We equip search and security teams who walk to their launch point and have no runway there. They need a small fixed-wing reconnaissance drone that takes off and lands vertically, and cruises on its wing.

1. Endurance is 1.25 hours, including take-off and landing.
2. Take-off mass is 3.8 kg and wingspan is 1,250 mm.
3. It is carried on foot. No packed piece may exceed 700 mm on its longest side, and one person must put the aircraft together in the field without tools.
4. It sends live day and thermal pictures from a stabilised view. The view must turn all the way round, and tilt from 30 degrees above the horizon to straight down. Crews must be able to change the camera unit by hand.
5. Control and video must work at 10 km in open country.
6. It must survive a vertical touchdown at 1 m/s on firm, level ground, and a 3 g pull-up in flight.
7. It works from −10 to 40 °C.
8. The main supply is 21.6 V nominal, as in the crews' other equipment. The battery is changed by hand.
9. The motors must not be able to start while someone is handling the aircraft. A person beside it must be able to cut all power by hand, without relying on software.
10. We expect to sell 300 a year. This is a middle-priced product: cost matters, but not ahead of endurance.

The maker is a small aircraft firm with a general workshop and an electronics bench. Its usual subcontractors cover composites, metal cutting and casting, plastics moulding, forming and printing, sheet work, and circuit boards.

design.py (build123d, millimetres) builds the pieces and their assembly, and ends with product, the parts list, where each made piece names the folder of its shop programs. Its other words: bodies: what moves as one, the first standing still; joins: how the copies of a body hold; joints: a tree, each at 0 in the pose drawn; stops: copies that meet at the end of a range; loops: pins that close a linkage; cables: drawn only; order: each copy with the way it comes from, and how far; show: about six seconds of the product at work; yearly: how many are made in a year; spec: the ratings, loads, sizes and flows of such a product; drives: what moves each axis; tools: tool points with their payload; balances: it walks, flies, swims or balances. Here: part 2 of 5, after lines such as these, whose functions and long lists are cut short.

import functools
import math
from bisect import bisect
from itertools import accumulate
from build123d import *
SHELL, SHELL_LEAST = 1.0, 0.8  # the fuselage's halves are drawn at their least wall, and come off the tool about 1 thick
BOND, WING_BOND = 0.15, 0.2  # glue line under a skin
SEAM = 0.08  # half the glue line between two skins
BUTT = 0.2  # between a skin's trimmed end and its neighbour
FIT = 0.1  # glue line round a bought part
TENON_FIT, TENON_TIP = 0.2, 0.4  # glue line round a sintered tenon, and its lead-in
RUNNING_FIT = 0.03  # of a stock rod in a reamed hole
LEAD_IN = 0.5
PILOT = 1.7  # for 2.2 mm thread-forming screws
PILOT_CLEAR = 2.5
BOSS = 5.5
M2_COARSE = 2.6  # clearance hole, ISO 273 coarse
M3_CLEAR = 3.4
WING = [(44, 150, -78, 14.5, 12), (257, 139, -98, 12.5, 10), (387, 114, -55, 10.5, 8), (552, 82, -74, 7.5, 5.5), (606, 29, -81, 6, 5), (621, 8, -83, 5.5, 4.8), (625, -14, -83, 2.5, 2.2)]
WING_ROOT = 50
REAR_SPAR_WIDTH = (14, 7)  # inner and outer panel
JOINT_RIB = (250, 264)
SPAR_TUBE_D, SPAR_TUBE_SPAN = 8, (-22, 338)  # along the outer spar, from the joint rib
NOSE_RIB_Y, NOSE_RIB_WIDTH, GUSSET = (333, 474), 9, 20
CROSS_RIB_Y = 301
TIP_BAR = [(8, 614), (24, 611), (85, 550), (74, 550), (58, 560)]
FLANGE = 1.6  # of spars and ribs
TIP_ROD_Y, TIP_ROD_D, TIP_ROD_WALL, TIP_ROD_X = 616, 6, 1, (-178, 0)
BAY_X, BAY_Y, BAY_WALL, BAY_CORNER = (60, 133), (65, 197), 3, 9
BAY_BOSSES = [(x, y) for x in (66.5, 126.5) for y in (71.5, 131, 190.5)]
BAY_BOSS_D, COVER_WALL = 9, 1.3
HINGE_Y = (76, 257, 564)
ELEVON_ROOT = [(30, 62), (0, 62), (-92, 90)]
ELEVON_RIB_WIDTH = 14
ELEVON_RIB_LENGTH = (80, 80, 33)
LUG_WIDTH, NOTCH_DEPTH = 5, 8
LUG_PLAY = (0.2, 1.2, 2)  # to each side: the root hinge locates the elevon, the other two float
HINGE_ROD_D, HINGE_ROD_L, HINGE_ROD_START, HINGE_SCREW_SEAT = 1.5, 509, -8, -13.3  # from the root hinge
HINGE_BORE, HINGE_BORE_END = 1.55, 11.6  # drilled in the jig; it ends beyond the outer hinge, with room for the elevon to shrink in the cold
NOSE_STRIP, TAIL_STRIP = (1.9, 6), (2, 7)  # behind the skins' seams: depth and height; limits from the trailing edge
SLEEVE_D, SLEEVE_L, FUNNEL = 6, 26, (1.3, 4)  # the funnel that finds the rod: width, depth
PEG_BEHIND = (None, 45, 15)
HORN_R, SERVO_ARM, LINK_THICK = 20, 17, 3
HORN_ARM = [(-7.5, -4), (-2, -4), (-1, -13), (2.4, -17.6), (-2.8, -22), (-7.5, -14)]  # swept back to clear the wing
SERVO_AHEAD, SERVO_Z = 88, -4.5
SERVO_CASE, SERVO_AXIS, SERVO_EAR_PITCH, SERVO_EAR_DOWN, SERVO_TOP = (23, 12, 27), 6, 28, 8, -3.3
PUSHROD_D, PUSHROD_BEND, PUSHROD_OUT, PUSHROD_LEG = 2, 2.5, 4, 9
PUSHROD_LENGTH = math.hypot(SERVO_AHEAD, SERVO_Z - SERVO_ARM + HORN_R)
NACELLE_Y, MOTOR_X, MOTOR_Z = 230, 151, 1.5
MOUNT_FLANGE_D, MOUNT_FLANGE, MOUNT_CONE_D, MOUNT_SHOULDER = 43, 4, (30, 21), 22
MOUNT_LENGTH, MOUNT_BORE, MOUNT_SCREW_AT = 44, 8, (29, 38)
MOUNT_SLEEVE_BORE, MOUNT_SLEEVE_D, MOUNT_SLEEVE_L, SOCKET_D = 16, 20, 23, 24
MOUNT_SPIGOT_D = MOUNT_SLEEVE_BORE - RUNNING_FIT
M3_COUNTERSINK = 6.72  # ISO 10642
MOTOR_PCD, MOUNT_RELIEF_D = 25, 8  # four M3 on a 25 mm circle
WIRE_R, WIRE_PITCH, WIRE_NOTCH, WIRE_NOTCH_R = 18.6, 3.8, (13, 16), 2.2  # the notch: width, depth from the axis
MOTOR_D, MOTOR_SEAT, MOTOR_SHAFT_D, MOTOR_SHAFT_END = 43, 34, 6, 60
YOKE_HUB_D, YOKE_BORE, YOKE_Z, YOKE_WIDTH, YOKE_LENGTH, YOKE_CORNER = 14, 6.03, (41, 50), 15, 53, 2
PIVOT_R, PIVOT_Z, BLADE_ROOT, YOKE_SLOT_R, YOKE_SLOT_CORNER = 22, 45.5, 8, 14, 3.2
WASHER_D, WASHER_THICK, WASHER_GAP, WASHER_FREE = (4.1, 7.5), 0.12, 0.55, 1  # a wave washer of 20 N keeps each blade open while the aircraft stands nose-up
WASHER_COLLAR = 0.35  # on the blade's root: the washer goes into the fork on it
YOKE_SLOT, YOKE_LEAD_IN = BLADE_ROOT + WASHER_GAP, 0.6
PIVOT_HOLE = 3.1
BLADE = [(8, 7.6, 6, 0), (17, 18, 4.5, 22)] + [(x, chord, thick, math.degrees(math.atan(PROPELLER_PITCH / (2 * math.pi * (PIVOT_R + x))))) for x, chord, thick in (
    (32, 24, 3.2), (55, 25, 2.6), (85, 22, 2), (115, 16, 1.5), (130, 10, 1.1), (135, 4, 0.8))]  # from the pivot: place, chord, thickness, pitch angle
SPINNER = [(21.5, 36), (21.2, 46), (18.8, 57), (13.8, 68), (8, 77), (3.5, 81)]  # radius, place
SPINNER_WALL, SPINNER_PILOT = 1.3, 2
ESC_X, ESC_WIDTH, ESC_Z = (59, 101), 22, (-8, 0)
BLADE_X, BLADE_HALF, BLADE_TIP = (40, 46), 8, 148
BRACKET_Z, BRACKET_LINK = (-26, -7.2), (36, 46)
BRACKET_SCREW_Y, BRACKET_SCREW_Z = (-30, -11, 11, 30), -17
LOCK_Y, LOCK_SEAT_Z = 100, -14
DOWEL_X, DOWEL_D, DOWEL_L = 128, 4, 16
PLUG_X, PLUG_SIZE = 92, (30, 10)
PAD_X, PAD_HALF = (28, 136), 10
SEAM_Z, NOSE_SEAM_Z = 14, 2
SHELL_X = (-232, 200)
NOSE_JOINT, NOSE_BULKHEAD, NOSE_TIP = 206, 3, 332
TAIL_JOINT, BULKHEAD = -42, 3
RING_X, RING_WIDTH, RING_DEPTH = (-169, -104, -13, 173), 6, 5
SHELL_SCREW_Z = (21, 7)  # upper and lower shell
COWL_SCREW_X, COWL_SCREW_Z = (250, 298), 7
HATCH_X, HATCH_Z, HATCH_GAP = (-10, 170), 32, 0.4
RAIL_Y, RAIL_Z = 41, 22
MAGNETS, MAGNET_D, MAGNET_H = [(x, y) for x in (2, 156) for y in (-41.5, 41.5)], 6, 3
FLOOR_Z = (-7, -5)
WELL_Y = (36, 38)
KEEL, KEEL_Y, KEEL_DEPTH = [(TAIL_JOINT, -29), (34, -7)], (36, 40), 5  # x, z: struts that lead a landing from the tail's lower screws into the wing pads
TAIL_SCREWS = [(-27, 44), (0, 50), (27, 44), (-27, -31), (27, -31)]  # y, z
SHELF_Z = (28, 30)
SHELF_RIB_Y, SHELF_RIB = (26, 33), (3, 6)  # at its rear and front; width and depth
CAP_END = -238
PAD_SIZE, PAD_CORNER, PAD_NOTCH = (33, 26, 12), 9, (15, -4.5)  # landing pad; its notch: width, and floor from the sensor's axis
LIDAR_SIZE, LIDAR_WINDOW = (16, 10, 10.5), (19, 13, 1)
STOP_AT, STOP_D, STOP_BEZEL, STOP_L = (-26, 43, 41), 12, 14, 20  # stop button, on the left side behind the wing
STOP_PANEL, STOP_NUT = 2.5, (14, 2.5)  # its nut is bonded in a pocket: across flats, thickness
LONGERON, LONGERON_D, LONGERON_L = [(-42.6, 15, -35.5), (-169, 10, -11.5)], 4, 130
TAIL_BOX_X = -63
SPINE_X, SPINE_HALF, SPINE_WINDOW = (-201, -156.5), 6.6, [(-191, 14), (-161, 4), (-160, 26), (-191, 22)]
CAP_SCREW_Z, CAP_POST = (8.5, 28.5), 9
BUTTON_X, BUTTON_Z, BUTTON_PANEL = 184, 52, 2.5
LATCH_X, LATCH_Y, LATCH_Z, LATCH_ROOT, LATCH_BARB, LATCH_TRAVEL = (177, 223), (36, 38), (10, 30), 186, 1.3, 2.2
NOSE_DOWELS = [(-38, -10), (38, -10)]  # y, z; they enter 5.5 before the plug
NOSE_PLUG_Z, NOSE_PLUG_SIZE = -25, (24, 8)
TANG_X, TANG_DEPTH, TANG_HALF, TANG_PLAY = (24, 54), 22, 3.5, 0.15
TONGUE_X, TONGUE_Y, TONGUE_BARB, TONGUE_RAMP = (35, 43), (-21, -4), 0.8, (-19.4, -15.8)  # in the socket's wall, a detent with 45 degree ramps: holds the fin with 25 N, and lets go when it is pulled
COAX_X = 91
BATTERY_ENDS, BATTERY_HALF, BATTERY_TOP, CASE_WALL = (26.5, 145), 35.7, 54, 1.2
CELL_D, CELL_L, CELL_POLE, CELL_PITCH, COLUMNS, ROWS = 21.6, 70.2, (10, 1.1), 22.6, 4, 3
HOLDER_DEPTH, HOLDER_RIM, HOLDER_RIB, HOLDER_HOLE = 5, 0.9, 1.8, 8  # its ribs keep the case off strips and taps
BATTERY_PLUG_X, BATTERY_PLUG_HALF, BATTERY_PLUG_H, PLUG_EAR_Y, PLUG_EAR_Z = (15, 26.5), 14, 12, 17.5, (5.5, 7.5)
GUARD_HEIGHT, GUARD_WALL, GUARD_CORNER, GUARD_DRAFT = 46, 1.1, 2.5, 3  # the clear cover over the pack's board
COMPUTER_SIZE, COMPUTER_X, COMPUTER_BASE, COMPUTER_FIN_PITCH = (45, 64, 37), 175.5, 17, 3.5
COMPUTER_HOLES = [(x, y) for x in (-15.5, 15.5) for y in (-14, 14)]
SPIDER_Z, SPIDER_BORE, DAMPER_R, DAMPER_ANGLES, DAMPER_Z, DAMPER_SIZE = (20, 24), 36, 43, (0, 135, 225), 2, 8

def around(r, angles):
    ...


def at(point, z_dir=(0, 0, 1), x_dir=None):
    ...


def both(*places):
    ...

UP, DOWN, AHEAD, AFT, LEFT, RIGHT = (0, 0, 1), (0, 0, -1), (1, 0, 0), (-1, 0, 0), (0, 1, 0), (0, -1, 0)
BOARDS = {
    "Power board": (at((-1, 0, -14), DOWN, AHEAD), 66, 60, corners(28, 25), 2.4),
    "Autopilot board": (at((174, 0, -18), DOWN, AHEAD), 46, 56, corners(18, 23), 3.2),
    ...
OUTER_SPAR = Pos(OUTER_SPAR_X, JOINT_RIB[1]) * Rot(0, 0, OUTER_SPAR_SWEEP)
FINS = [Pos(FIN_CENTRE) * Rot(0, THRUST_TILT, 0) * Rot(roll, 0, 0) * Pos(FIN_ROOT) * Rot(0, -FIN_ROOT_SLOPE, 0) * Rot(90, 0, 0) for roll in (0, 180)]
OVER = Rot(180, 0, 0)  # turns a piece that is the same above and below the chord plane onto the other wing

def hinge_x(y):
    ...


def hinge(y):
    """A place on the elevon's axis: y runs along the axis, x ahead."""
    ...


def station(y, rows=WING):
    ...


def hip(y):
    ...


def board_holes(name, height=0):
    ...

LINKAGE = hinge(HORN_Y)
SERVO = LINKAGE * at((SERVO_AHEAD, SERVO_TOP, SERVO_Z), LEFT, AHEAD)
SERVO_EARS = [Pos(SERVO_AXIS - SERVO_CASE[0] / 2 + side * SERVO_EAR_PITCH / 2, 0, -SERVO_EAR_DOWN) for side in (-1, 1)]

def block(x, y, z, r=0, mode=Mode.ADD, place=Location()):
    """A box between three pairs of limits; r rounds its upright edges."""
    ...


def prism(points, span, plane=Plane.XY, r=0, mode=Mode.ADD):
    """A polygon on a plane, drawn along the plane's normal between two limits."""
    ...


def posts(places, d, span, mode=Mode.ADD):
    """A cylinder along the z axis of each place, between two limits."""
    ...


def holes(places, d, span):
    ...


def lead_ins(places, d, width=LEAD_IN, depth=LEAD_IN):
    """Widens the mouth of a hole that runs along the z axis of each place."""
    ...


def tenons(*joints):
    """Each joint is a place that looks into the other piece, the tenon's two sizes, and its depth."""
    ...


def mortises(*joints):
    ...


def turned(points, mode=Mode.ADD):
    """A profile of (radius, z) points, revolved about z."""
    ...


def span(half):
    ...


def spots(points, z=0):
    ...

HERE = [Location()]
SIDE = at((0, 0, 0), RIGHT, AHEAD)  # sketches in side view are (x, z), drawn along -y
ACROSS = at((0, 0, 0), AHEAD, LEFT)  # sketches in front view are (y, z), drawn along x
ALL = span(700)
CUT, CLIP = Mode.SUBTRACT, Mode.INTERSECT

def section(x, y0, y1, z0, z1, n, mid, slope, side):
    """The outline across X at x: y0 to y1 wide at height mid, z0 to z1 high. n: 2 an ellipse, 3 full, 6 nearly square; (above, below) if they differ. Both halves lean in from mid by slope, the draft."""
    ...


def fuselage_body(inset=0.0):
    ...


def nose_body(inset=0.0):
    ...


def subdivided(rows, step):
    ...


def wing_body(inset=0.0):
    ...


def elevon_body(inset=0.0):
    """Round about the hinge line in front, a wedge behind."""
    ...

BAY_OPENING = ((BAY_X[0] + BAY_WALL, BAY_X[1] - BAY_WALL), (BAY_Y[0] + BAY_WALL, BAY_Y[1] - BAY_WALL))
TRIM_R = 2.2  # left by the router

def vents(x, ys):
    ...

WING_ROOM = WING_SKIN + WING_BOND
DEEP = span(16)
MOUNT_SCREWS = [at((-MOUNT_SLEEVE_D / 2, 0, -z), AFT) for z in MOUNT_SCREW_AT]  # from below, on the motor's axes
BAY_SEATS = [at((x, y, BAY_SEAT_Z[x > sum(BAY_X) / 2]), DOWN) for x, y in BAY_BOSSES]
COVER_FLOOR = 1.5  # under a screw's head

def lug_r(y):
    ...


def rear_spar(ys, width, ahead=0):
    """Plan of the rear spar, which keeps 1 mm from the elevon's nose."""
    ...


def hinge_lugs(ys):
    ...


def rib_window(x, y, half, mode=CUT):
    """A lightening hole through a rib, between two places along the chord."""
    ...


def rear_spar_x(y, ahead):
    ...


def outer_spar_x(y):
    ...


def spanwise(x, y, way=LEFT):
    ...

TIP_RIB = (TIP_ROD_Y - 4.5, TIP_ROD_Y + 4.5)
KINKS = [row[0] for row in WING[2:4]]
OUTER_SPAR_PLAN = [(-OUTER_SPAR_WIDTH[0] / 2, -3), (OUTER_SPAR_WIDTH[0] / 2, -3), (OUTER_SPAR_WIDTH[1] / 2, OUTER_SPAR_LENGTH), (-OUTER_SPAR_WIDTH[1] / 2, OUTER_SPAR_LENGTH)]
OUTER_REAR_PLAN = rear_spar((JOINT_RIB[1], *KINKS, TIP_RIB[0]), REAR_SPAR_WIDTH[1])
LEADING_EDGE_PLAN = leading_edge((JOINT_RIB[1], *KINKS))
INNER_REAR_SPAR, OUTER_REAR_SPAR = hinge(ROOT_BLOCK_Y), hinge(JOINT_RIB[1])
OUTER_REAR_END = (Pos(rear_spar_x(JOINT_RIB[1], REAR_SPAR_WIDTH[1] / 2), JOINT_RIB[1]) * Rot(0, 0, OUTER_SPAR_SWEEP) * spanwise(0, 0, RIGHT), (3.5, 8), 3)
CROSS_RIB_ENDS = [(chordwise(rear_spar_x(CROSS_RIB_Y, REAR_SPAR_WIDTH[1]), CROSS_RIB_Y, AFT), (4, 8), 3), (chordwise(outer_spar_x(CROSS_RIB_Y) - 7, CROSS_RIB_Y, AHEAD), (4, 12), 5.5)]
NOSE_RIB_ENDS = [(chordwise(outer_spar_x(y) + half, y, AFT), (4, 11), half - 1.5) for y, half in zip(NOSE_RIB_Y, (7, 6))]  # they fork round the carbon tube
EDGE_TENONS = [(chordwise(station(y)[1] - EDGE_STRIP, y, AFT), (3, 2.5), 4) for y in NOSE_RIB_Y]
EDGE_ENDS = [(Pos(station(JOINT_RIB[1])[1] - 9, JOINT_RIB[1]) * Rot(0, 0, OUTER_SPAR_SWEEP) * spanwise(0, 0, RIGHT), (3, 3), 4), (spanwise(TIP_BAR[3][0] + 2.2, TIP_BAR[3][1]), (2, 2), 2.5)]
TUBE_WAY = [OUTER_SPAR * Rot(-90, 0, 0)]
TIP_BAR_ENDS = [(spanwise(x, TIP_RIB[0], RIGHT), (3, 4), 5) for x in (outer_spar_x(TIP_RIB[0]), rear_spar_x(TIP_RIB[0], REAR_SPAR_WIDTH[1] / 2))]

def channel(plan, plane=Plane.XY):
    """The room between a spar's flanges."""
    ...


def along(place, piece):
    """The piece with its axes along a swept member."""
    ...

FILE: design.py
def make_outer_rear_spar():
    room = channel([rear_spar(ys, REAR_SPAR_WIDTH[1], FLANGE) for ys in ((JOINT_RIB[1] + 3, CROSS_RIB_Y - 5), (CROSS_RIB_Y + 5, KINKS[0], HINGE_Y[2] - 12))])
    with BuildPart() as spar:
        prism(OUTER_REAR_PLAN, DEEP)
        add(wing_body(WING_ROOM), mode=CLIP)
        add(room, mode=CUT)
        hinge_lugs(HINGE_Y[2:])
        tenons(OUTER_REAR_END)
        mortises(CROSS_RIB_ENDS[0], TIP_BAR_ENDS[1])
    return along(OUTER_REAR_SPAR, spar.part)


def make_cross_rib():
    ends = (rear_spar_x(CROSS_RIB_Y, 3), outer_spar_x(CROSS_RIB_Y))
    with BuildPart() as rib:
        block(ends, (CROSS_RIB_Y - 4, CROSS_RIB_Y + 4), DEEP)
        prism(OUTER_SPAR_PLAN, DEEP, Plane(OUTER_SPAR), mode=CUT)
        prism(OUTER_REAR_PLAN, DEEP, mode=CUT)
        add(wing_body(WING_ROOM), mode=CLIP)
        rib_window((ends[0] + 9, ends[1] - 12), (CROSS_RIB_Y - 5, CROSS_RIB_Y + 5), 6)
        tenons(*CROSS_RIB_ENDS)
        holes(TUBE_WAY, SPAR_TUBE_D + 2 * TENON_FIT, SPAR_TUBE_SPAN)
    return rib.part


def nose_rib(k):
    y, x = NOSE_RIB_Y[k], outer_spar_x(NOSE_RIB_Y[k])
    with BuildPart() as rib:
        block((x, MOTOR_X), (y - NOSE_RIB_WIDTH / 2, y + NOSE_RIB_WIDTH / 2), DEEP)
        prism([(x, y), (x + GUSSET + 10, y), (outer_spar_x(y + GUSSET + 8) + 3, y + GUSSET + 8)], DEEP)
        prism(OUTER_SPAR_PLAN, DEEP, Plane(OUTER_SPAR), mode=CUT)
        prism(LEADING_EDGE_PLAN, DEEP, mode=CUT)
        add(wing_body(WING_ROOM), mode=CLIP)
        rib_window((x + 12, station(y)[1] - 16), (y - 6, y + GUSSET + 6), station(y)[3] * 0.5)
        block((x + 38, x + 48), (y - 1, y + 1), DEEP, 0.9, CUT)
        tenons(NOSE_RIB_ENDS[k])
        holes(TUBE_WAY, SPAR_TUBE_D + 2 * TENON_FIT, SPAR_TUBE_SPAN)
        mortises(EDGE_TENONS[k])
    return rib.part


def make_inner_nose_rib():
    return nose_rib(0)


def make_outer_nose_rib():
    return nose_rib(1)


def make_leading_edge():
    with BuildPart() as strip:
        prism(LEADING_EDGE_PLAN, DEEP)
        for (place, _, _), way in zip(EDGE_ENDS, (1, -1)):  # a knee under each end's tenon
            x, y, _ = place.position
            prism([(x - 3, y), (station(y)[1] - 2, y), (station(y + way * 14)[1] - 3, y + way * 14)], DEEP)
        block(ALL, (TIP_BAR[3][1], ALL[1]), DEEP, mode=CUT)
        add(wing_body(WING_ROOM), mode=CLIP)
        tenons(*EDGE_TENONS, *EDGE_ENDS)
    return strip.part


def make_tip_bar():
    """Closes the frame, and holds the tip rod."""
    socket = [at((0, TIP_ROD_Y, 0), AHEAD)]
    with BuildPart() as bar:
        prism(TIP_BAR, DEEP)
        block((hinge_x(TIP_ROD_Y), TIP_BAR[0][0] + 6), TIP_RIB, DEEP)
        add(wing_body(WING_ROOM), mode=CLIP)
        tenons(*TIP_BAR_ENDS)
        mortises(EDGE_ENDS[1])
        holes(socket, TIP_ROD_D + 2 * FIT, TIP_ROD_X)
        holes(socket, 4, (-1, 20))
    return bar.part


def elevon_rib(k):
    """A forked rib on hinge k; the same piece serves both elevons."""
    y, half, fork = HINGE_Y[k], ELEVON_RIB_WIDTH / 2, LUG_WIDTH / 2 + LUG_PLAY[k]
    place, axis = hinge(y), [hinge(y) * Rot(-90, 0, 0)]
    with BuildPart() as rib:
        if k:
            block((-ELEVON_RIB_LENGTH[k], 0), span(half - (2 if k == 2 else 0)), DEEP, place=place)
            block((-NOTCH_DEPTH - 2, 15), span(half), DEEP, place=place)
            add(elevon_body(WING_ROOM), mode=CLIP)
            posts([place * Pos(-PEG_BEHIND[k], 0) * Rot(-90, 0, 0)], 3, span(SLEEVE_L / 2))
            posts(axis, SLEEVE_D, span(SLEEVE_L / 2))
            lead_ins([axis[0] * Pos(0, 0, -SLEEVE_L / 2)], HINGE_BORE, *FUNNEL)
        else:
            front, knee, end = [Vector(*p) + Vector(0, 0.3) for p in ELEVON_ROOT]
            end = knee + (end - knee).normalized() * ELEVON_RIB_LENGTH[0]
            prism([tuple(p)[:2] for p in (front, knee, end, end + Vector(0, 8), knee + Vector(0, 20), front + Vector(0, 22.6))], DEEP)
            add(elevon_body(WING_ROOM), mode=CLIP)
            holes(axis, 6, (-20, HINGE_SCREW_SEAT))
            holes(axis, PILOT, (-20, HINGE_ROD_START))
        block((-lug_r(y) - 1, 20), span(fork), DEEP, mode=CUT, place=place)
        holes(axis, HINGE_BORE, (-20, HINGE_BORE_END if k == 2 else 20))  # the hinge rod stops in the outer rib, and a screw shuts it in at the root
        lead_ins([axis[0] * Pos(0, 0, fork)], HINGE_BORE)
        if k < 2:
            for x, size in (((-24, -10), 0.55), ((-40, -27), 0.42), ((-62, -50), 0.22)):
                block(x, span(hip(y) * size), span(30), 2, CUT, axis[0])
    return rib.part


def make_root_rib():
    return elevon_rib(0)


def make_middle_rib():
    return elevon_rib(1)


def make_outer_rib():
    return elevon_rib(2)


def nose_strip_plan(ys, more=0):
    edge = [(hinge_x(y) + hip(y) - WING_ROOM - NOSE_STRIP[0] - more, y) for y in ys]
    return edge + [(x + 5, y) for x, y in edge[::-1]]


def tail_strip_plan(ys):
    return [(station(y)[2] + TAIL_STRIP[0], y) for y in ys] + [(station(y)[2] + TAIL_STRIP[1], y) for y in ys[::-1]]


def nose_strip(k):
    """Lies behind the seam of the elevon's nose, and spaces the ribs of hinges k and k + 1."""
    with BuildPart() as strip:
        prism(nose_strip_plan((HINGE_Y[k], *KINKS[:2 * k], HINGE_Y[k + 1])), span(NOSE_STRIP[1] / 2))
        for y in HINGE_Y[k:k + 2]:
            block(span(30), span(ELEVON_RIB_WIDTH / 2 + FIT), DEEP, mode=CUT, place=hinge(y))
        block(span(SLEEVE_D / 2 + TENON_FIT), span(SLEEVE_L / 2 + TENON_FIT), DEEP, mode=CUT, place=hinge(HINGE_Y[2]))  # for the outer rib's sleeve
        add(elevon_body(WING_ROOM), mode=CLIP)
    return along(hinge(HINGE_Y[k]), strip.part)


def make_inner_nose_strip():
    return nose_strip(0)


def make_outer_nose_strip():
    return nose_strip(1)


def make_inner_tail_strip():
    """Both skins of the elevon are bonded on it at the trailing edge."""
    with BuildPart() as strip:
        prism(tail_strip_plan((ELEVON_ROOT[-1][1] + 6, HINGE_Y[1], KINKS[0] - BUTT)), DEEP)
        add(elevon_body(WING_ROOM), mode=CLIP)
    return strip.part


def make_outer_tail_strip():
    """Goes on across the elevon's tip."""
    tip = WING[4][0] - 0.5
    with BuildPart() as strip:
        prism(tail_strip_plan((*KINKS, tip)), DEEP)
        block((station(tip)[2] + TAIL_STRIP[0] + 1, 0), (tip - 2, tip), DEEP)
        add(elevon_body(WING_ROOM), mode=CLIP)
    return strip.part


@functools.cache
def make_left_horn():
    side = Plane(LINKAGE * Rot(90, 0, 0))
    with BuildPart() as horn:
        block((-30, 15), span(ELEVON_RIB_WIDTH / 2), DEEP, place=LINKAGE)
        add(elevon_body(WING_ROOM), mode=CLIP)
        block((-25, -9), span(5), span(10), 2, CUT, Location(side))
        prism(nose_strip_plan(HINGE_Y[:2], 2 * TENON_FIT), DEEP, mode=CUT)
        prism(HORN_ARM, span(LINK_THICK / 2), side)
        posts([Location(side) * Pos(0, -HORN_R)], 7, span(LINK_THICK / 2))
        holes([Location(side) * Pos(0, -HORN_R)], PUSHROD_D + RUNNING_FIT, span(LINK_THICK))
        holes([Location(side)], HINGE_ROD_D + 0.5, span(ELEVON_RIB_WIDTH / 2))
        lead_ins([LINKAGE * at((0, -ELEVON_RIB_WIDTH / 2, 0), LEFT)], HINGE_ROD_D + 0.5, *FUNNEL)
    return horn.part


def make_right_horn():
    return mirror(make_left_horn(), Plane.XZ)


def make_pushrod():
    with BuildPart() as rod:
        with BuildLine() as path:
            FilletPolyline((0, 0, -PUSHROD_LEG), (0, 0, 0), (PUSHROD_LENGTH, 0, 0), (PUSHROD_LENGTH, 0, -PUSHROD_LEG), radius=PUSHROD_BEND)
        with BuildSketch(Plane.XY.offset(-PUSHROD_LEG)):
            Circle(PUSHROD_D / 2)
        sweep(path=path.wire())
    return rod.part


PATCH_AT, PATCH_SIZE = (97, 168, 3), 25


@functools.cache
def make_left_bay_cover():
    """Lies flush in the wing's underside, and comes off with the servo and the wing board."""
    (x0, x1), (y0, y1) = BAY_OPENING
    with BuildPart() as inside:
        block(BAY_X, BAY_Y, (DEEP[0], 0))
        add(wing_body(COVER_WALL), mode=CLIP)
    with BuildPart() as cover:
        block(BAY_X, BAY_Y, (DEEP[0], -1))
        add(inside.part, mode=CUT)
        posts(BAY_SEATS, BAY_BOSS_D - 1, (0, DEEP[1]))
        posts(board_holes("Wing board"), BOSS, (-12, 0))
        for ear, reach in zip(SERVO_EARS, ((-3, 2.2), (-2.2, 3))):
            block(reach, (SERVO_Z - PATCH_AT[2], 12), (-7, 0), place=SERVO * ear)
        block((x0 + 0.3, x1 - 0.3), (y0 + 0.3, y1 - 0.3), DEEP, BAY_CORNER - BAY_WALL - 0.3, CLIP)
        add(wing_body(), mode=CLIP)
        holes(board_holes("Wing board"), PILOT, (-6, 0))
        holes(BAY_SEATS, 4.6, (COVER_FLOOR, DEEP[1]))
        holes(spots(BAY_BOSSES), M2_COARSE, DEEP)
        holes([SERVO * ear for ear in SERVO_EARS], PILOT, (-8, 0))
        block((SERVO_AHEAD - 13, SERVO_AHEAD + 13), span(LINK_THICK / 2 + 1), (DEEP[0], -8), 2, CUT, LINKAGE)
    return cover.part


def make_right_bay_cover():
    return mirror(make_left_bay_cover(), Plane.XZ)


def tube(d, bore, length):
    with BuildPart() as part:
        posts(HERE, d, (0, length))
        holes(HERE, bore, (0, length))
    return part.part


def make_tip_rod():
    return tube(TIP_ROD_D, TIP_ROD_D - 2 * TIP_ROD_WALL, TIP_ROD_X[1] - TIP_ROD_X[0])


# ---------------------------------------------------------------- propulsion

MOTOR_HOLES = around(MOTOR_PCD / 2, (45, 135, 225, 315))
MOUNT_PROFILE = [(MOUNT_SPIGOT_D / 2 - 0.8, -MOUNT_LENGTH), (MOUNT_SPIGOT_D / 2, -MOUNT_LENGTH + 0.8), (MOUNT_SPIGOT_D / 2, -MOUNT_SHOULDER), (MOUNT_CONE_D[1] / 2, -MOUNT_SHOULDER),
                 (MOUNT_CONE_D[0] / 2, -MOUNT_FLANGE), (MOUNT_FLANGE_D / 2, -MOUNT_FLANGE), (MOUNT_FLANGE_D / 2, 0)]


def make_motor_mount():
    with BuildPart() as mount:
        turned([(MOUNT_BORE / 2, 0), (MOUNT_BORE / 2, -MOUNT_LENGTH), *MOUNT_PROFILE])
        holes(spots(MOTOR_HOLES), MOUNT_RELIEF_D, (-MOUNT_LENGTH, -MOUNT_FLANGE))
        holes(spots(MOTOR_HOLES), M3_CLEAR, (-MOUNT_FLANGE, 0))
        block(span(WIRE_NOTCH[0] / 2), (WIRE_NOTCH[1], MOUNT_FLANGE_D), (-MOUNT_FLANGE, 0), WIRE_NOTCH_R, CUT)
        holes(MOUNT_SCREWS, 3, (-MOUNT_SLEEVE_D, 0))  # M3, through both walls, for either wing
    return mount.part


def make_mount_sleeve():
    """Is bonded into the nacelle beam. Two countersunk screws pull the mount's spigot against its bore, so that no nylon is clamped."""
    inner, outer, front, rear = MOUNT_SLEEVE_BORE / 2, MOUNT_SLEEVE_D / 2, -MOUNT_SHOULDER, -MOUNT_SHOULDER - MOUNT_SLEEVE_L
    with BuildPart() as sleeve:
        turned([(inner, rear), (outer - LEAD_IN, rear), (outer, rear + LEAD_IN), (outer, front), (inner + LEAD_IN, front), (inner, front - LEAD_IN)])
        holes(MOUNT_SCREWS, M3_CLEAR, (-outer, 0))
        lead_ins([p * OVER for p in MOUNT_SCREWS], M3_CLEAR, *[(M3_COUNTERSINK - M3_CLEAR) / 2] * 2)
    return sleeve.part


def make_propeller_yoke():
    with BuildPart() as yoke:
        block(span(YOKE_LENGTH / 2), span(YOKE_WIDTH / 2), YOKE_Z, YOKE_CORNER)
        posts(HERE, YOKE_HUB_D, (MOTOR_SEAT, YOKE_Z[0]))
        holes(HERE, YOKE_BORE, (MOTOR_SEAT, YOKE_Z[1]))
        for side in (-1, 1):
            block((side * YOKE_SLOT_R, side * YOKE_LENGTH), span(YOKE_SLOT / 2), YOKE_Z, YOKE_SLOT_CORNER, CUT)
            with BuildSketch(Plane.XY.offset(YOKE_Z[0])) as mouth:
                with Locations((side * (YOKE_SLOT_R + YOKE_LENGTH) / 2, 0)):
                    RectangleRounded(YOKE_LENGTH - YOKE_SLOT_R + 2 * YOKE_LEAD_IN, YOKE_SLOT + 2 * YOKE_LEAD_IN, YOKE_SLOT_CORNER + YOKE_LEAD_IN)
            extrude(mouth.sketch, amount=YOKE_LEAD_IN, taper=45, mode=CUT)
            holes([at((side * PIVOT_R, 0, PIVOT_Z), LEFT)], PIVOT_HOLE, span(YOKE_WIDTH / 2))
    return yoke.part


def make_spinner():
    inner = [(r - SPINNER_WALL, z - (0.8 if k > 1 else 0)) for k, (r, z) in enumerate(SPINNER[:-1])]
    pilot = (MOTOR_SHAFT_D + FIT) / 2
    with BuildPart() as spinner:
        with BuildSketch(Plane.XZ):
            with BuildLine():
                Spline(SPINNER)
                Spline(inner)
                Line(SPINNER[0], inner[0])
                Polyline(inner[-1], (4.5, inner[-1][1]), (4.5, MOTOR_SHAFT_END - SPINNER_PILOT), (pilot, MOTOR_SHAFT_END - SPINNER_PILOT), (pilot, MOTOR_SHAFT_END), (M3_CLEAR / 2, MOTOR_SHAFT_END), (M3_CLEAR / 2, SPINNER[-1][1]), SPINNER[-1])
            make_face()
        revolve(axis=Axis.Z)
        block(span(30), span(YOKE_WIDTH / 2 + 3), (MOTOR_SEAT, YOKE_Z[1] + 0.6), mode=CUT)
    return spinner.part


def propeller_blade(hand):
    """Folding blade: span along x from its pivot, thrust along z."""
    with BuildPart() as blade:
        add(Solid.make_loft([Pos(x, 0) * Rot(hand * pitch, 0, 0) * section(0, -chord / 2, chord / 2, -0.35 * thick, 0.65 * thick, 2, 0, 0, 0) for x, chord, thick, pitch in subdivided(BLADE, 12)], ruled=True))
        posts([Rot(90, 0, 0)], BLADE_ROOT, span(BLADE_ROOT / 2))
        posts([Rot(-90, 0, 0)], WASHER_D[0] - FIT, (0, BLADE_ROOT / 2 + WASHER_COLLAR))
        block((0, BLADE[0][0] + 1), span(BLADE_ROOT / 2 - 0.05), span(3.2))
        holes([Rot(90, 0, 0)], PIVOT_HOLE, span(BLADE_ROOT))
    return blade.part


def make_blade_washer():
    """Three waves, at their working height."""
    wave = (WASHER_GAP - WASHER_THICK) / 2
    rims = [Edge.make_spline([(*around(d / 2, [a])[0], wave + wave * math.cos(math.radians(3 * a))) for a in range(0, 360, 10)], periodic=True) for d in WASHER_D]
    with BuildPart() as washer:
        extrude(Face.make_surface_from_curves(*rims), amount=WASHER_THICK, dir=UP)
    return washer.part


def make_motor_stator():
    with BuildPart() as stator:
        turned([(3.1, 0), (16.5, 0), (16.5, 2), (20, 4), (20, 5), (7, 5), (7, 7), (17.5, 7), (17.5, 28), (3.1, 28)])
        with PolarLocations(15, 12, 15):
            with Locations((0, 0, 17.5)):
                Box(12, 1.4, 21, mode=CUT)  # between the twelve coils
        holes(spots(MOTOR_HOLES), 3, (0, 5))
        holes(spots(around(20, range(0, 360, 60))), 6, (0, 5))  # air inlets in the rim
    return stator.part


def make_motor_rotor():
    r = MOTOR_D / 2
    with BuildPart() as rotor:
        turned([(0, 0.5), (3, 0.5), (3, 29), (17.8, 29), (17.8, 5.6), (r, 5.6), (r, 29.5), (r - 3, 32.5), (8, 32.5), (8, MOTOR_SEAT), (MOTOR_SHAFT_D / 2, MOTOR_SEAT), (MOTOR_SHAFT_D / 2, MOTOR_SHAFT_END - 0.5), (2.5, MOTOR_SHAFT_END), (0, MOTOR_SHAFT_END)])
        holes(spots(around(13, range(30, 390, 60))), 7, (28, MOTOR_SEAT))
        turned([(r - 0.4, 10), (r + 1, 10), (r + 1, 10.8), (r - 0.4, 10.8)], CUT)
        holes(HERE, 3, (MOTOR_SHAFT_END - 7, MOTOR_SHAFT_END))
    return rotor.part


def make_speed_controller():
    with BuildPart() as esc:
        block(span((ESC_X[1] - ESC_X[0]) / 2), span(ESC_WIDTH / 2), (0, ESC_Z[1] - ESC_Z[0]), 1.5)
        for y in range(-8, 9, 4):
            block(ALL, (y - 1, y + 1), (5.5, 9), mode=CUT)
    return esc.part


def make_servo_case():
    (length, width, height), middle = SERVO_CASE, SERVO_AXIS - SERVO_CASE[0] / 2
    with BuildPart() as case:
        block((SERVO_AXIS - length, SERVO_AXIS), span(width / 2), (-height, 0), 0.8)
        block((middle - 16.5, middle + 16.5), span(width / 2 - 0.5), (-SERVO_EAR_DOWN, 2 - SERVO_EAR_DOWN), 1)
        holes(SERVO_EARS, 2.3, (0, 2))
        holes(HERE, 5.1, (-3, 0))
    return case.part


def make_servo_output():
    """Spline shaft with its clamped arm, which points along x."""
    low = -SERVO_TOP - LINK_THICK / 2
    with BuildPart() as output:
        with BuildSketch(Plane.XY.offset(low)):
            Circle(4)
            with Locations((SERVO_ARM, 0)):
                Circle(2.8)
            make_hull()
        extrude(amount=LINK_THICK)
        posts(HERE, 5, (-2.9, low))
        posts(HERE, 4, (low, low + LINK_THICK + 1.2))
        holes([Pos(SERVO_ARM, 0)], PUSHROD_D + RUNNING_FIT, (0, 10))
    return output.part


# ---------------------------------------------------------------- fuselage

ROOM = SHELL + BOND
TANG_SLOT_HALF, COAX_HOLE = 4.6, 5
BUTTON_HOLE, STOP_HOLE = 9, STOP_BEZEL + 2
BELLY_VENTS = ((-152, -112), (-18, -11, 11, 18))  # the cooling air leaves behind the radio
STOP_BUTTON = at(STOP_AT, LEFT, AHEAD)
WING_NOTCH_X, WING_NOTCH_Y, WING_NOTCH_Z, WING_NOTCH_D = (57, 107), 57, -PAD_HALF - 1, 63  # path and diameter of the slitting cutter


def on_skin(shape, x, z):
    """Where the left side of a body lies at x and z, looking out of it."""
    point, normal = max(shape.find_intersection_points(Axis((x, 0, z), LEFT)), key=lambda hit: hit[0].Y)
    return at(point, normal if normal.Y > 0 else -normal)


@functools.cache
def shell_screws(side):
    return both(*[on_skin(fuselage_body(), x, SHELL_SCREW_Z[side < 0]) for x in RING_X])


@functools.cache
def cowl_screws():
    return both(*[on_skin(nose_body(), x, COWL_SCREW_Z) for x in COWL_SCREW_X])


def tang_slot(side):
    """Limits along x of the slot that a fin's tang passes."""
    xs = [(FINS[side < 0] * Pos(a, b)).position.X for a in TANG_X for b in (0, -4)]
    return (round(min(xs) - 2), round(max(xs) + 2))


def coax_hole(side):
    return (round((FINS[side < 0] * Pos(COAX_X, -2)).position.X), 0)


def fuselage_shell(side):
    with BuildPart() as shell:
        add(fuselage_body())
        add(fuselage_body(SHELL_LEAST), mode=CUT)
        block((SHELL_X[0] + BUTT, SHELL_X[1]), ALL, (SEAM_Z + side * SEAM, side * 100), mode=CLIP)
        block(tang_slot(side), span(TANG_SLOT_HALF), ALL, TRIM_R, CUT)
        holes(spots([coax_hole(side)]), COAX_HOLE, ALL)
        holes(shell_screws(side), PILOT_CLEAR, span(3))
        if side > 0:
            block(HATCH_X, ALL, (HATCH_Z, 100), mode=CUT)
            holes([Pos(BUTTON_X, 0)], BUTTON_HOLE, ALL)
            holes([STOP_BUTTON], STOP_HOLE, (-3, 10))
        else:
            with BuildSketch(Plane.XY.offset(WING_NOTCH_Z)) as notches:
                with Locations(*[(sum(WING_NOTCH_X) / 2, y) for y in span(WING_NOTCH_Y)]):
                    SlotCenterToCenter(WING_NOTCH_X[1] - WING_NOTCH_X[0], WING_NOTCH_D)
            extrude(notches.sketch, amount=SEAM_Z - WING_NOTCH_Z, mode=CUT)
            vents(*BELLY_VENTS)
    return shell.part


def make_upper_shell():
    return fuselage_shell(1)


def make_lower_shell():
    return fuselage_shell(-1)


def make_hatch():
    with BuildPart() as hatch:
        add(fuselage_body())
        add(fuselage_body(SHELL), mode=CUT)
        block((HATCH_X[0] + HATCH_GAP, HATCH_X[1] - HATCH_GAP), ALL, (HATCH_Z + HATCH_GAP, 100), mode=CLIP)
    return hatch.part


def rings(limits, depth):
    """Hoops that follow the shell, between pairs of limits along x; the caller clips them to it."""
    with BuildPart() as hoops:
        for x in limits:
            block(x, span(60), (-60, 70))
        add(fuselage_body(ROOM + depth), mode=CUT)
    return hoops.part


def hatch_bow(end, way, magnets):
    """Stiffens one end of the hatch and carries two of its magnets."""
    start = end + way * HATCH_GAP
    with BuildPart() as bow:
        add(rings([(start, start + way * (RING_WIDTH + 2))], RING_DEPTH + 1))
        for side in (-1, 1):
            block((start, magnets[0][0]), (side * (RAIL_Y + 1), side * 60), (HATCH_Z, HATCH_Z + 6))
        posts(spots(magnets), MAGNET_D + 3, (HATCH_Z, HATCH_Z + MAGNET_H + 2))
        block(ALL, ALL, (HATCH_Z, 100), mode=CLIP)
        add(fuselage_body(ROOM), mode=CLIP)
        holes(spots(magnets), MAGNET_D + FIT, (HATCH_Z, HATCH_Z + MAGNET_H))
    return bow.part


def make_rear_hatch_bow():
    return hatch_bow(HATCH_X[0], 1, MAGNETS[:2])


def make_front_hatch_bow():
    return hatch_bow(HATCH_X[1], -1, MAGNETS[2:])


def ring_limits(x):
    return (x - RING_WIDTH / 2, x + RING_WIDTH / 2)


def screw_pilots(x):
    holes([p for side in (1, -1) for p in shell_screws(side) if round(p.position.X) == x], PILOT, (-9, 0))


TAIL_JOINT_SCREWS = [at((TAIL_JOINT, y, z), AHEAD) for y, z in TAIL_SCREWS]
BRACKET_SCREWS = [at((BLADE_X[0], y, BRACKET_SCREW_Z), AFT) for y in BRACKET_SCREW_Y]
BRACKET_WALL, TAIL_LUG = 4, 8
CELL_SEAT = CELL_D + 2 * FIT
HOLDER_SIZE = [(count - 1) * CELL_PITCH + CELL_SEAT + 2 * HOLDER_RIM for count in (COLUMNS, ROWS)]
CELLS_X = BATTERY_ENDS[1] - CASE_WALL - FIT - HOLDER_SIZE[0] / 2
CELL_TOP = BATTERY_TOP - CASE_WALL - HOLDER_RIB
BATTERY_STEP, BATTERY_BOTTOM = CELLS_X - HOLDER_SIZE[0] / 2 - FIT - CASE_WALL, CELL_TOP - CELL_L - HOLDER_RIB - CASE_WALL
WELL_PLAY, WELL_WALL = 0.3, 2
TRAY_X, TRAY_HALF = (1, BATTERY_ENDS[1] + WELL_PLAY + WELL_WALL), WELL_Y[0]
TRAY_WINDOWS = [(56, 95), (101, 140)]
WELL_WINDOWS = [(32, 62), (68, 100), (106, 138)]
SOCKET_DEPTH = 10
KERB = 8  # along the side frames
GUARD_DEPTH = BATTERY_ENDS[0] - BOARDS["Battery board"][0].position.X + GUARD_WALL

CATCH_X, CATCH_HALF, CATCH_THICK, CATCH_BARB, CATCH_FOOT = BATTERY_ENDS[0] - GUARD_DEPTH - 0.2, 12, 5, 2.8, 8
BATTERY_STOP, GUIDE_Y, GUIDE_TOP = 12, 26, (7, 20)  # the rear stops' length; stops and front guides: inner edge, heights
COMPUTER = Pos(COMPUTER_X, 0, FLOOR_Z[1])
AUTOPILOT_DAMPERS = board_holes("Autopilot board", -DAMPER_SIZE)

# Tenons of the fuselage's frame
RAIL_ENDS = [[(at((x, side * 43.3, sum((RAIL_Z, HATCH_Z)) / 2), way, LEFT), (2.3, 5), 4) for x, way in zip(HATCH_X, (AFT, AHEAD))] for side in (1, -1)]
TRAY_TABS = [[(at((x, side * TRAY_HALF, z), (0, side, 0), AHEAD), size, 2) for x, z, size in ((20, sum(FLOOR_Z) / 2, (12, FLOOR_Z[1] - FLOOR_Z[0])), (TRAY_X[1] - WELL_WALL / 2, 6, (WELL_WALL, 10)))] for side in (1, -1)]
CATCH_SEAT = (at((CATCH_X - CATCH_THICK / 2, 0, FLOOR_Z[1]), DOWN, AHEAD), (CATCH_THICK, 2 * CATCH_HALF), CATCH_FOOT)


def keel(x, side):
    """The length of a keel strut that lies between two limits."""
    ends = [(end, station(end, KEEL)[1]) for end in x]
    prism([(a, z - KEEL_DEPTH / 2) for a, z in ends] + [(a, z + KEEL_DEPTH / 2) for a, z in ends[::-1]], sorted(-side * y for y in KEEL_Y), Plane(SIDE))


def rails(x):
    for side in (-1, 1):
        block(x, (side * RAIL_Y, side * 60), (RAIL_Z, HATCH_Z))


def blade_way():
    for side in (-1, 1):
        block((BLADE_X[0], BLADE_X[1] + 0.3), (side * (WELL_Y[0] - 4), side * 60), (BRACKET_Z[0], -4), mode=CUT)
        block((BLADE_X[0], BLADE_X[1] + 0.3), (side * (WELL_Y[0] - 1), side * 60), (BRACKET_Z[0], BLADE_HALF + FIT), mode=CUT)


def make_rear_bulkhead():
    """Two hoops behind the hatch; the tail is screwed to the rear one."""
    ends, seats = (TAIL_JOINT, HATCH_X[0]), board_holes("Power board")[:2]
    with BuildPart() as bulkhead:
        add(rings([(TAIL_JOINT, TAIL_JOINT + BULKHEAD), ring_limits(RING_X[2])], RING_DEPTH))
        block((TAIL_JOINT, TAIL_JOINT + BULKHEAD), span(60), (HATCH_Z, 70))
        for seat in TAIL_JOINT_SCREWS[3:]:
            posts([seat], TAIL_LUG, (0, BULKHEAD))
            block((TAIL_JOINT, TAIL_JOINT + BULKHEAD), [seat.position.Y + y for y in span(TAIL_LUG / 2)], (-60, seat.position.Z))
        rails(ends)
        block((seats[0].position.X - 5, seats[0].position.X + 5), span(60), FLOOR_Z)
        for side in (-1, 1):
            block(ends, (side * TRAY_HALF, side * 60), FLOOR_Z)
            keel(ends, side)
        posts([STOP_BUTTON], STOP_D + 7, (-STOP_PANEL - STOP_NUT[1], 0))
        block([STOP_AT[0] + x for x in span(STOP_D / 2)], (STOP_AT[1] - 5, STOP_AT[1]), (RAIL_Z + 6, STOP_AT[2]))
        add(fuselage_body(ROOM), mode=CLIP)
        holes([STOP_BUTTON], STOP_D + 0.3, (-6, 0))
        with BuildSketch(Plane(STOP_BUTTON).offset(-STOP_PANEL)) as pocket:
            RegularPolygon(STOP_NUT[0] / 2 + FIT, 6, major_radius=False)
        extrude(pocket.sketch, amount=STOP_NUT[1] + 1, dir=RIGHT, mode=CUT)
        posts(seats, BOSS, (-8, 0))
        holes(seats, PILOT, (-10, 0))
        holes(TAIL_JOINT_SCREWS, M3_CLEAR, (0, BULKHEAD))
        mortises(*[ends[0] for ends in RAIL_ENDS])
        screw_pilots(RING_X[2])
    return bulkhead.part


def make_front_bulkhead():
    """The hoop ahead of the hatch, the floor with the computer on it and the autopilot under it, and the wall that the nose latches to."""
    ends = (HATCH_X[1], SHELL_X[1] + 1)
    with BuildPart() as wall:
        add(fuselage_body())
        block((SHELL_X[1] + FIT, NOSE_JOINT), ALL, ALL, mode=CLIP)
        block(span(30), (-16, 45), (SHELL_X[1] - 1, NOSE_JOINT), 9, CUT, ACROSS)
    with BuildPart() as bulkhead:
        add(rings([ring_limits(RING_X[3])], RING_DEPTH))
        rails(ends)
        for side in (-1, 1):
            block(ends, (side * RAIL_Y, side * 60), (FLOOR_Z[0], FLOOR_Z[1] + 2))
            block((LATCH_X[0] - 1, LATCH_ROOT), (side * LATCH_Y[1], side * 60), (LATCH_Z[0], HATCH_Z))
        block((RING_X[3], ends[1]), span(7), (BUTTON_Z - BUTTON_PANEL, BUTTON_Z))
        block((ends[0], SHELL_X[1] - 1), span(60), FLOOR_Z)
        block((TRAY_X[1] + 4, ends[0] + 5), span(COMPUTER_SIZE[1] / 2), FLOOR_Z, 2)
        block((-8, 17), span(9), (-3, 0), 3, CUT, COMPUTER)  # for the computer's plugs, and the socket wrench on the button's nut
        posts(AUTOPILOT_DAMPERS, 8, (-5, 0))
        add(fuselage_body(ROOM), mode=CLIP)
        add(wall.part)
        for side in (-1, 1):
            block((LATCH_ROOT, NOSE_JOINT), (side * (LATCH_Y[0] - LATCH_TRAVEL), side * (LATCH_Y[1] + LATCH_BARB + 0.3)), (LATCH_Z[0] - 0.5, LATCH_Z[1] + 0.5), mode=CUT)
        holes([Pos(BUTTON_X, 0)], 7.1, (BUTTON_Z - 3, BUTTON_Z))
        holes([COMPUTER * p for p in spots(COMPUTER_HOLES)], 2.3, (-3, 0))
        holes(AUTOPILOT_DAMPERS, 4, (-6, 0))  # M3 heat-set inserts
        holes([at((NOSE_JOINT, y, z), AHEAD) for y, z in NOSE_DOWELS], DOWEL_D + FIT, (-7, 0))
        lead_ins([at((NOSE_JOINT, y, z), AFT) for y, z in NOSE_DOWELS], DOWEL_D + FIT)
        block(span(NOSE_PLUG_SIZE[0] / 2 + FIT), [NOSE_PLUG_Z + z for z in span(NOSE_PLUG_SIZE[1] / 2 + FIT)], (SHELL_X[1], NOSE_JOINT), mode=CUT, place=ACROSS)
        mortises(*[ends[1] for ends in RAIL_ENDS])
        screw_pilots(RING_X[3])
    return bulkhead.part


@functools.cache
def make_left_side_frame():
    """Hatch sill, wall of the battery well and wing pad."""
    well = (BATTERY_ENDS[0] - 2.3, TRAY_X[1] + 3)
    with BuildPart() as frame:
        block(HATCH_X, (RAIL_Y, 60), (RAIL_Z, HATCH_Z))
        block(HATCH_X, (TRAY_HALF, 60), FLOOR_Z)
        block(HATCH_X, WELL_Y, (FLOOR_Z[0], FLOOR_Z[1] + KERB))
        block(well, WELL_Y, (FLOOR_Z[0], RAIL_Z + 2))
        block(well, (WELL_Y[0], RAIL_Y + 1), (RAIL_Z, RAIL_Z + 2))
        for x in WELL_WINDOWS:
            block(x, (PAD_HALF + 1.5, RAIL_Z - 1.5), span(WELL_Y[1] + 1), 3, CUT, SIDE)
        keel((HATCH_X[0], KEEL[1][0]), 1)
        posts(spots(MAGNETS[1::2]), MAGNET_D + 3, (HATCH_Z - MAGNET_H - 2, HATCH_Z))
        add(fuselage_body(ROOM), mode=CLIP)
        block(PAD_X, (WELL_Y[0], WING_ROOT), span(PAD_HALF))
        for x in ((BLADE_X[1] + 3, PLUG_X - 18), (PLUG_X + 18, DOWEL_X - 5)):
            block(x, (WELL_Y[1], WING_ROOT - 2.5), span(PAD_HALF), 2, CUT)
        block((PLUG_X - PLUG_SIZE[0] / 2 - FIT, PLUG_X + PLUG_SIZE[0] / 2 + FIT), (WING_ROOT - SOCKET_DEPTH, WING_ROOT), span(PLUG_SIZE[1] / 2 + FIT), mode=CUT)
        block((PLUG_X - 12, PLUG_X + 12), (WELL_Y[1] - 1, WING_ROOT - 4), (-PAD_HALF, -PLUG_SIZE[1] / 2), mode=CUT)  # for the socket's leads
        holes([spanwise(DOWEL_X, WING_ROOT)], DOWEL_D + FIT, (-DOWEL_L / 2, 0))
        lead_ins([spanwise(DOWEL_X, WING_ROOT, RIGHT)], DOWEL_D + FIT)
        holes(spots(MAGNETS[1::2]), MAGNET_D + FIT, (HATCH_Z - MAGNET_H, HATCH_Z))
        blade_way()
        tenons(*RAIL_ENDS[0])
        mortises(*TRAY_TABS[0])
    return frame.part


def make_right_side_frame():
    return mirror(make_left_side_frame(), Plane.XZ)


def make_equipment_tray():
    """The battery stands on its floor and in its well, whose walls keep it from tilting; spar bracket and power board hang under it."""
    seats, floor = board_holes("Power board")[2:], (BATTERY_BOTTOM - WELL_WALL, BATTERY_BOTTOM)
    well = (BATTERY_STEP - WELL_PLAY, BATTERY_ENDS[1] + WELL_PLAY)
    with BuildPart() as tray:
        block((TRAY_X[0], well[0]), span(TRAY_HALF), FLOOR_Z)
        block((BLADE_X[1] + 0.3, TRAY_X[1]), span(TRAY_HALF), (floor[0], FLOOR_Z[1]))
        block((BLADE_X[1] + 0.3, TRAY_X[1]), span(TRAY_HALF + 1.2), (floor[0], -PAD_HALF - FIT))
        block(well, span(TRAY_HALF), (floor[1], 0), mode=CUT)
        for x in TRAY_WINDOWS:
            block(x, span(30), floor, 4, CUT)
        for y in ((-29, -3), (3, 29)):
            block(y, (floor[1] + 2, FLOOR_Z[0] - 2), (BLADE_X[1], TRAY_X[1] + 1), 3, CUT, ACROSS)
        for side in (-1, 1):
            block((BATTERY_ENDS[0] - WELL_PLAY - BATTERY_STOP, BATTERY_ENDS[0] - WELL_PLAY), (side * GUIDE_Y, side * TRAY_HALF), (FLOOR_Z[0], GUIDE_TOP[0]))
            prism([(well[1], FLOOR_Z[0]), (TRAY_X[1], FLOOR_Z[0]), (TRAY_X[1], GUIDE_TOP[1]), (well[1] + 1, GUIDE_TOP[1]), (well[1], GUIDE_TOP[1] - 4)], sorted((side * GUIDE_Y, side * TRAY_HALF)), Plane(SIDE))
        block((BLADE_X[0] - BRACKET_WALL, BLADE_X[0]), span(TRAY_HALF), (BRACKET_Z[0], FLOOR_Z[1]))
        block((TRAY_X[0], CATCH_X + 3), span(CATCH_HALF + 3), (FLOOR_Z[1] - CATCH_FOOT, FLOOR_Z[1]))
        for side in (-1, 1):
            block((TRAY_X[0], BLADE_X[0] - 1), (side * (BATTERY_PLUG_HALF + 1), side * (BATTERY_PLUG_HALF + 4)), (FLOOR_Z[1] - KERB + 1, FLOOR_Z[1]))
        posts(seats, BOSS, (-8, 0))
        tenons(*TRAY_TABS[0], *TRAY_TABS[1])
        block(span(CATCH_THICK / 2 + FIT), span(CATCH_HALF + FIT), (0, CATCH_FOOT), mode=CUT, place=CATCH_SEAT[0])
        block((BATTERY_PLUG_X[0] - 0.5, BATTERY_PLUG_X[1] + 0.5), span(BATTERY_PLUG_HALF + 0.5), FLOOR_Z, mode=CUT)
        holes(BRACKET_SCREWS, M3_CLEAR, (0, BRACKET_WALL))
        holes(seats, PILOT, (-10, 0))
        blade_way()
    return tray.part


def make_battery_catch():
    """Rides up the guard's face, and snaps over its top edge, right above the plug."""
    x, top, barb = CATCH_X, GUARD.position.Z + GUARD_HEIGHT / 2 - GUARD_DEPTH * math.tan(math.radians(GUARD_DRAFT)) + 0.3, CATCH_X + 0.2 + CATCH_BARB
    with BuildPart() as catch:
        prism([(x, FLOOR_Z[1]), (x - CATCH_THICK - 1.5, FLOOR_Z[1]), (x - CATCH_THICK, FLOOR_Z[1] + 8), (x - CATCH_THICK, top + 6), (x - 1, top + 6), (barb, top + 0.8),
               (barb, top), (x, top)], span(CATCH_HALF), Plane(SIDE))
        tenons(CATCH_SEAT)
    return catch.part


BRACKET_HALF = [(BRACKET_LINK[1] - 5, BRACKET_Z[0]), (BRACKET_LINK[1], -14), (BRACKET_LINK[1], -BLADE_HALF), (BLADE_TIP - 6, -BLADE_HALF), (BLADE_TIP, 2 - BLADE_HALF),
                (BLADE_TIP, BLADE_HALF - 2), (BLADE_TIP - 6, BLADE_HALF), (BRACKET_LINK[0], BLADE_HALF), (BRACKET_LINK[0], BRACKET_Z[1])]
BRACKET_OUTLINE = BRACKET_HALF + [(-y, z) for y, z in BRACKET_HALF[::-1]]
BRACKET_CORNER = 3.2
BRACKET_INSIDE = [(side * y, z) for side in (-1, 1) for y, z in (BRACKET_HALF[2], BRACKET_HALF[-1])]


def make_spar_bracket():
    """Carries the wings' bending under the battery; lies in x and y, its thickness along z."""
    thick = BLADE_X[1] - BLADE_X[0]
    with BuildPart() as bracket:
        with BuildSketch() as outline:
            Polygon(*BRACKET_OUTLINE, align=None)
            fillet([v for v in outline.vertices() if any(math.dist((v.X, v.Y), p) < 0.01 for p in BRACKET_INSIDE)], BRACKET_CORNER)
        extrude(amount=thick)
        holes(spots([(y, BRACKET_SCREW_Z) for y in BRACKET_SCREW_Y]), 3, (0, thick))  # M3
        holes([at((side * LOCK_Y, -BLADE_HALF, thick / 2), LEFT) for side in (-1, 1)], 3, (0, 2 * BLADE_HALF))  # M3
    return bracket.part


CAP_SCREWS = [at((SHELL_X[0], 0, z), AFT) for z in CAP_SCREW_Z]
SHELF_X = (RING_X[0] + RING_WIDTH / 2, TAIL_BOX_X)
SHELF_WINDOWS = [((-167, -153), 20), ((-148, -110), 17), ((-97, -80), 27), ((-68, -53), 30)]
LONGERONS = both(at(LONGERON[0], Vector(LONGERON[1]) - Vector(LONGERON[0])))
SHELF_ENDS = [[(at((x, side * y, SHELF_Z[0] - 1), way, LEFT), (SHELF_RIB[0], 6), 4) for side in (-1, 1)] for x, y, way in zip(SHELF_X, SHELF_RIB_Y, (AFT, AHEAD))]
SHELF_FOOT = SHELF_Z[0] - SHELF_RIB[1]
BAFFLE, BAFFLE_HOLE = 0.9, (-22, -12, 10)  # y, z and diameter, for the tail's lead
HOOP_ENDS = [(at((RING_X[1], side * 38, SHELF_Z[0]), UP, AHEAD), (3, 2.5), 2) for side in (-1, 1)]


def shelf_windows():
    for x, half in SHELF_WINDOWS:
        block(x, span(half), SHELF_Z, 3, CUT)


def make_tail_bulkhead():
    with BuildPart() as bulkhead:
        block((TAIL_BOX_X, TAIL_JOINT), span(39), (SHELF_Z[0] - 2, 56))
        block((TAIL_BOX_X, TAIL_JOINT - 6), span(37), (SHELF_Z[1] + 2, 54), mode=CUT)
        block((TAIL_BOX_X - 4, SHELF_WINDOWS[3][0][1]), span(SHELF_WINDOWS[3][1]), (0, SHELF_Z[1] + 2), 3, CUT)
        for y in (-13.5, 13.5):
            block((TAIL_JOINT - 7, TAIL_JOINT - 2), (y - 8, y + 8), (SHELF_Z[1] + 2, 54), mode=CUT)
        add(rings([(TAIL_JOINT - BULKHEAD, TAIL_JOINT)], RING_DEPTH))
        for side in (-1, 1):
            block((TAIL_BOX_X, TAIL_BOX_X + 8), (side * SHELF_WINDOWS[3][1], side * 39), (SHELF_FOOT, SHELF_Z[0]))
        posts(TAIL_JOINT_SCREWS[3:], 11, (-8, 0))
        posts(LONGERONS, LONGERON_D + 4, (1, 10))
        add(fuselage_body(ROOM), mode=CLIP)
        block((TAIL_JOINT, ALL[1]), ALL, ALL, mode=CUT)
        holes(TAIL_JOINT_SCREWS, 4, (-10, 0))  # M3 heat-set inserts
        holes(LONGERONS, LONGERON_D + 2 * FIT, (-3, 12))
        mortises(*SHELF_ENDS[1])
    return bulkhead.part


def make_computer_shelf():
    """Carries the radio; its two ribs take most of a landing from the fin post to the tail bulkhead."""
    rib = [(x, y + way * SHELF_RIB[0] / 2) for way in (1, -1) for x, y in list(zip(SHELF_X, SHELF_RIB_Y))[::way]]
    with BuildPart() as shelf:
        block(SHELF_X, span(60), SHELF_Z)
        shelf_windows()
        for side in (-1, 1):
            prism([(x, side * y) for x, y in rib], (SHELF_FOOT, SHELF_Z[1]))
        add(fuselage_body(ROOM), mode=CLIP)
        posts(board_holes("Carrier board"), 7, (-6, 0))
        tenons(*SHELF_ENDS[0], *SHELF_ENDS[1])
        mortises(*HOOP_ENDS)
        holes(board_holes("Carrier board"), 3.5, (-7, 0))  # M2.5 heat-set inserts
    return shelf.part


def make_tail_hoop():
    """Its web shuts the way under the shelf, so that the fan's air has to pass the radio."""
    web = (RING_X[1], RING_X[1] + BAFFLE)
    with BuildPart() as hoop:
        add(rings([ring_limits(RING_X[1])], RING_DEPTH))
        block(web, span(60), (-60, SHELF_Z[0]))
        for side in (-1, 1):
            block(web, (side * (SHELF_RIB_Y[0] + 2), side * SHELF_RIB_Y[1]), (SHELF_FOOT - 0.5, SHELF_Z[0]), mode=CUT)
        holes([at((RING_X[1], *BAFFLE_HOLE[:2]), AHEAD)], BAFFLE_HOLE[2], span(2))
        holes(LONGERONS, LONGERON_D + 1, (0, LONGERON_L))
        block(ALL, ALL, (SHELF_Z[0], 100), mode=CUT)
        add(fuselage_body(ROOM), mode=CLIP)
        tenons(*HOOP_ENDS)
        screw_pilots(RING_X[1])
    return hoop.part


def fin_detent(play):
    """Section of the barb that holds a fin's tang or, with play, of the tang's groove."""
    (y0, y1), out = TONGUE_RAMP, 0.4
    return [(y0 - play - out, TANG_HALF + out), (y0 - play + TONGUE_BARB, TANG_HALF - TONGUE_BARB - play / 2), (y1 + play - TONGUE_BARB, TANG_HALF - TONGUE_BARB - play / 2), (y1 + play + out, TANG_HALF + out)]


def make_fin_post():
    """The last hoop, and the spine that takes both fins and the landing load from the tail cap."""
    with BuildPart() as post:
        add(rings([ring_limits(RING_X[0])], RING_DEPTH))
        block(SPINE_X, span(SPINE_HALF), (-30, 60))
        for screw in CAP_SCREWS:
            block((SHELL_X[0], SPINE_X[0] + 1), span(CAP_POST / 2), [screw.position.Z + z for z in span(BOSS / 2)])
        for side in (-1, 1):
            block(ring_limits(RING_X[0]), (side * 22, side * 40), (SHELF_FOOT, SHELF_Z[1] + 2))
        posts(LONGERONS, LONGERON_D + 4, (LONGERON_L - 8, LONGERON_L + 1.5))
        add(fuselage_body(ROOM), mode=CLIP)
        for fin in FINS:  # socket for the tang, with a sprung tongue in one wall
            block((TANG_X[0] - TANG_PLAY, TANG_X[1] + TANG_PLAY), (-TANG_DEPTH - 0.5, 2), span(TANG_HALF + TANG_PLAY), mode=CUT, place=fin)
            for x, y in (((TONGUE_X[0] - 1, TONGUE_X[0]), TONGUE_Y), ((TONGUE_X[1], TONGUE_X[1] + 1), TONGUE_Y), ((TONGUE_X[0] - 1, TONGUE_X[1] + 1), (-TANG_DEPTH - 0.5, TONGUE_Y[0]))):
                block(x, y, (0, SPINE_HALF + 1), mode=CUT, place=fin)
            prism(fin_detent(0), TONGUE_X, Plane(fin * ACROSS))
        prism(SPINE_WINDOW, span(SPINE_HALF + 1), Plane(SIDE), 2, CUT)
        holes(CAP_SCREWS, PILOT, (-7, 0))
        holes(LONGERONS, LONGERON_D + 2 * FIT, (0, LONGERON_L))
        mortises(*SHELF_ENDS[0])
        screw_pilots(RING_X[0])
    return post.part


CAP_FACE = at((CAP_END, 0, BOARDS["Tail board"][0].position.Z), AFT, RIGHT)


def make_tail_cap():
    with BuildPart() as cap:
        add(fuselage_body())
        block((CAP_END, SHELL_X[0]), ALL, ALL, mode=CLIP)
        posts(board_holes("Tail board"), BOSS, (-7, 0))
        holes(board_holes("Tail board"), PILOT, (-7, 0))
        block(span(LIDAR_SIZE[0] / 2 + 0.5), span(LIDAR_SIZE[1] / 2 + 0.5), (-20, -1), 1, CUT, BOARDS["Tail board"][0])
        block(span(LIDAR_WINDOW[0] / 2 + FIT), span(LIDAR_WINDOW[1] / 2 + FIT), (-LIDAR_WINDOW[2], 0), 1, CUT, CAP_FACE)
        holes(CAP_SCREWS, PILOT_CLEAR, (0, 3))
        holes(CAP_SCREWS, 4.8, (1.5, 15))
    return cap.part


def make_landing_pad():
    """Takes a touchdown at 1 m/s in 7 mm, before the fins' tips reach the ground. It is stuck on, and peeled off when worn; the height sensor looks through its open notch."""
    (width, height, thick), (notch, floor) = PAD_SIZE, PAD_NOTCH
    with BuildPart() as pad:
        block(span(width / 2), span(height / 2), (0, thick), PAD_CORNER)
        block(span(notch / 2), (floor, height), (0, thick), 3, CUT)
    return pad.part
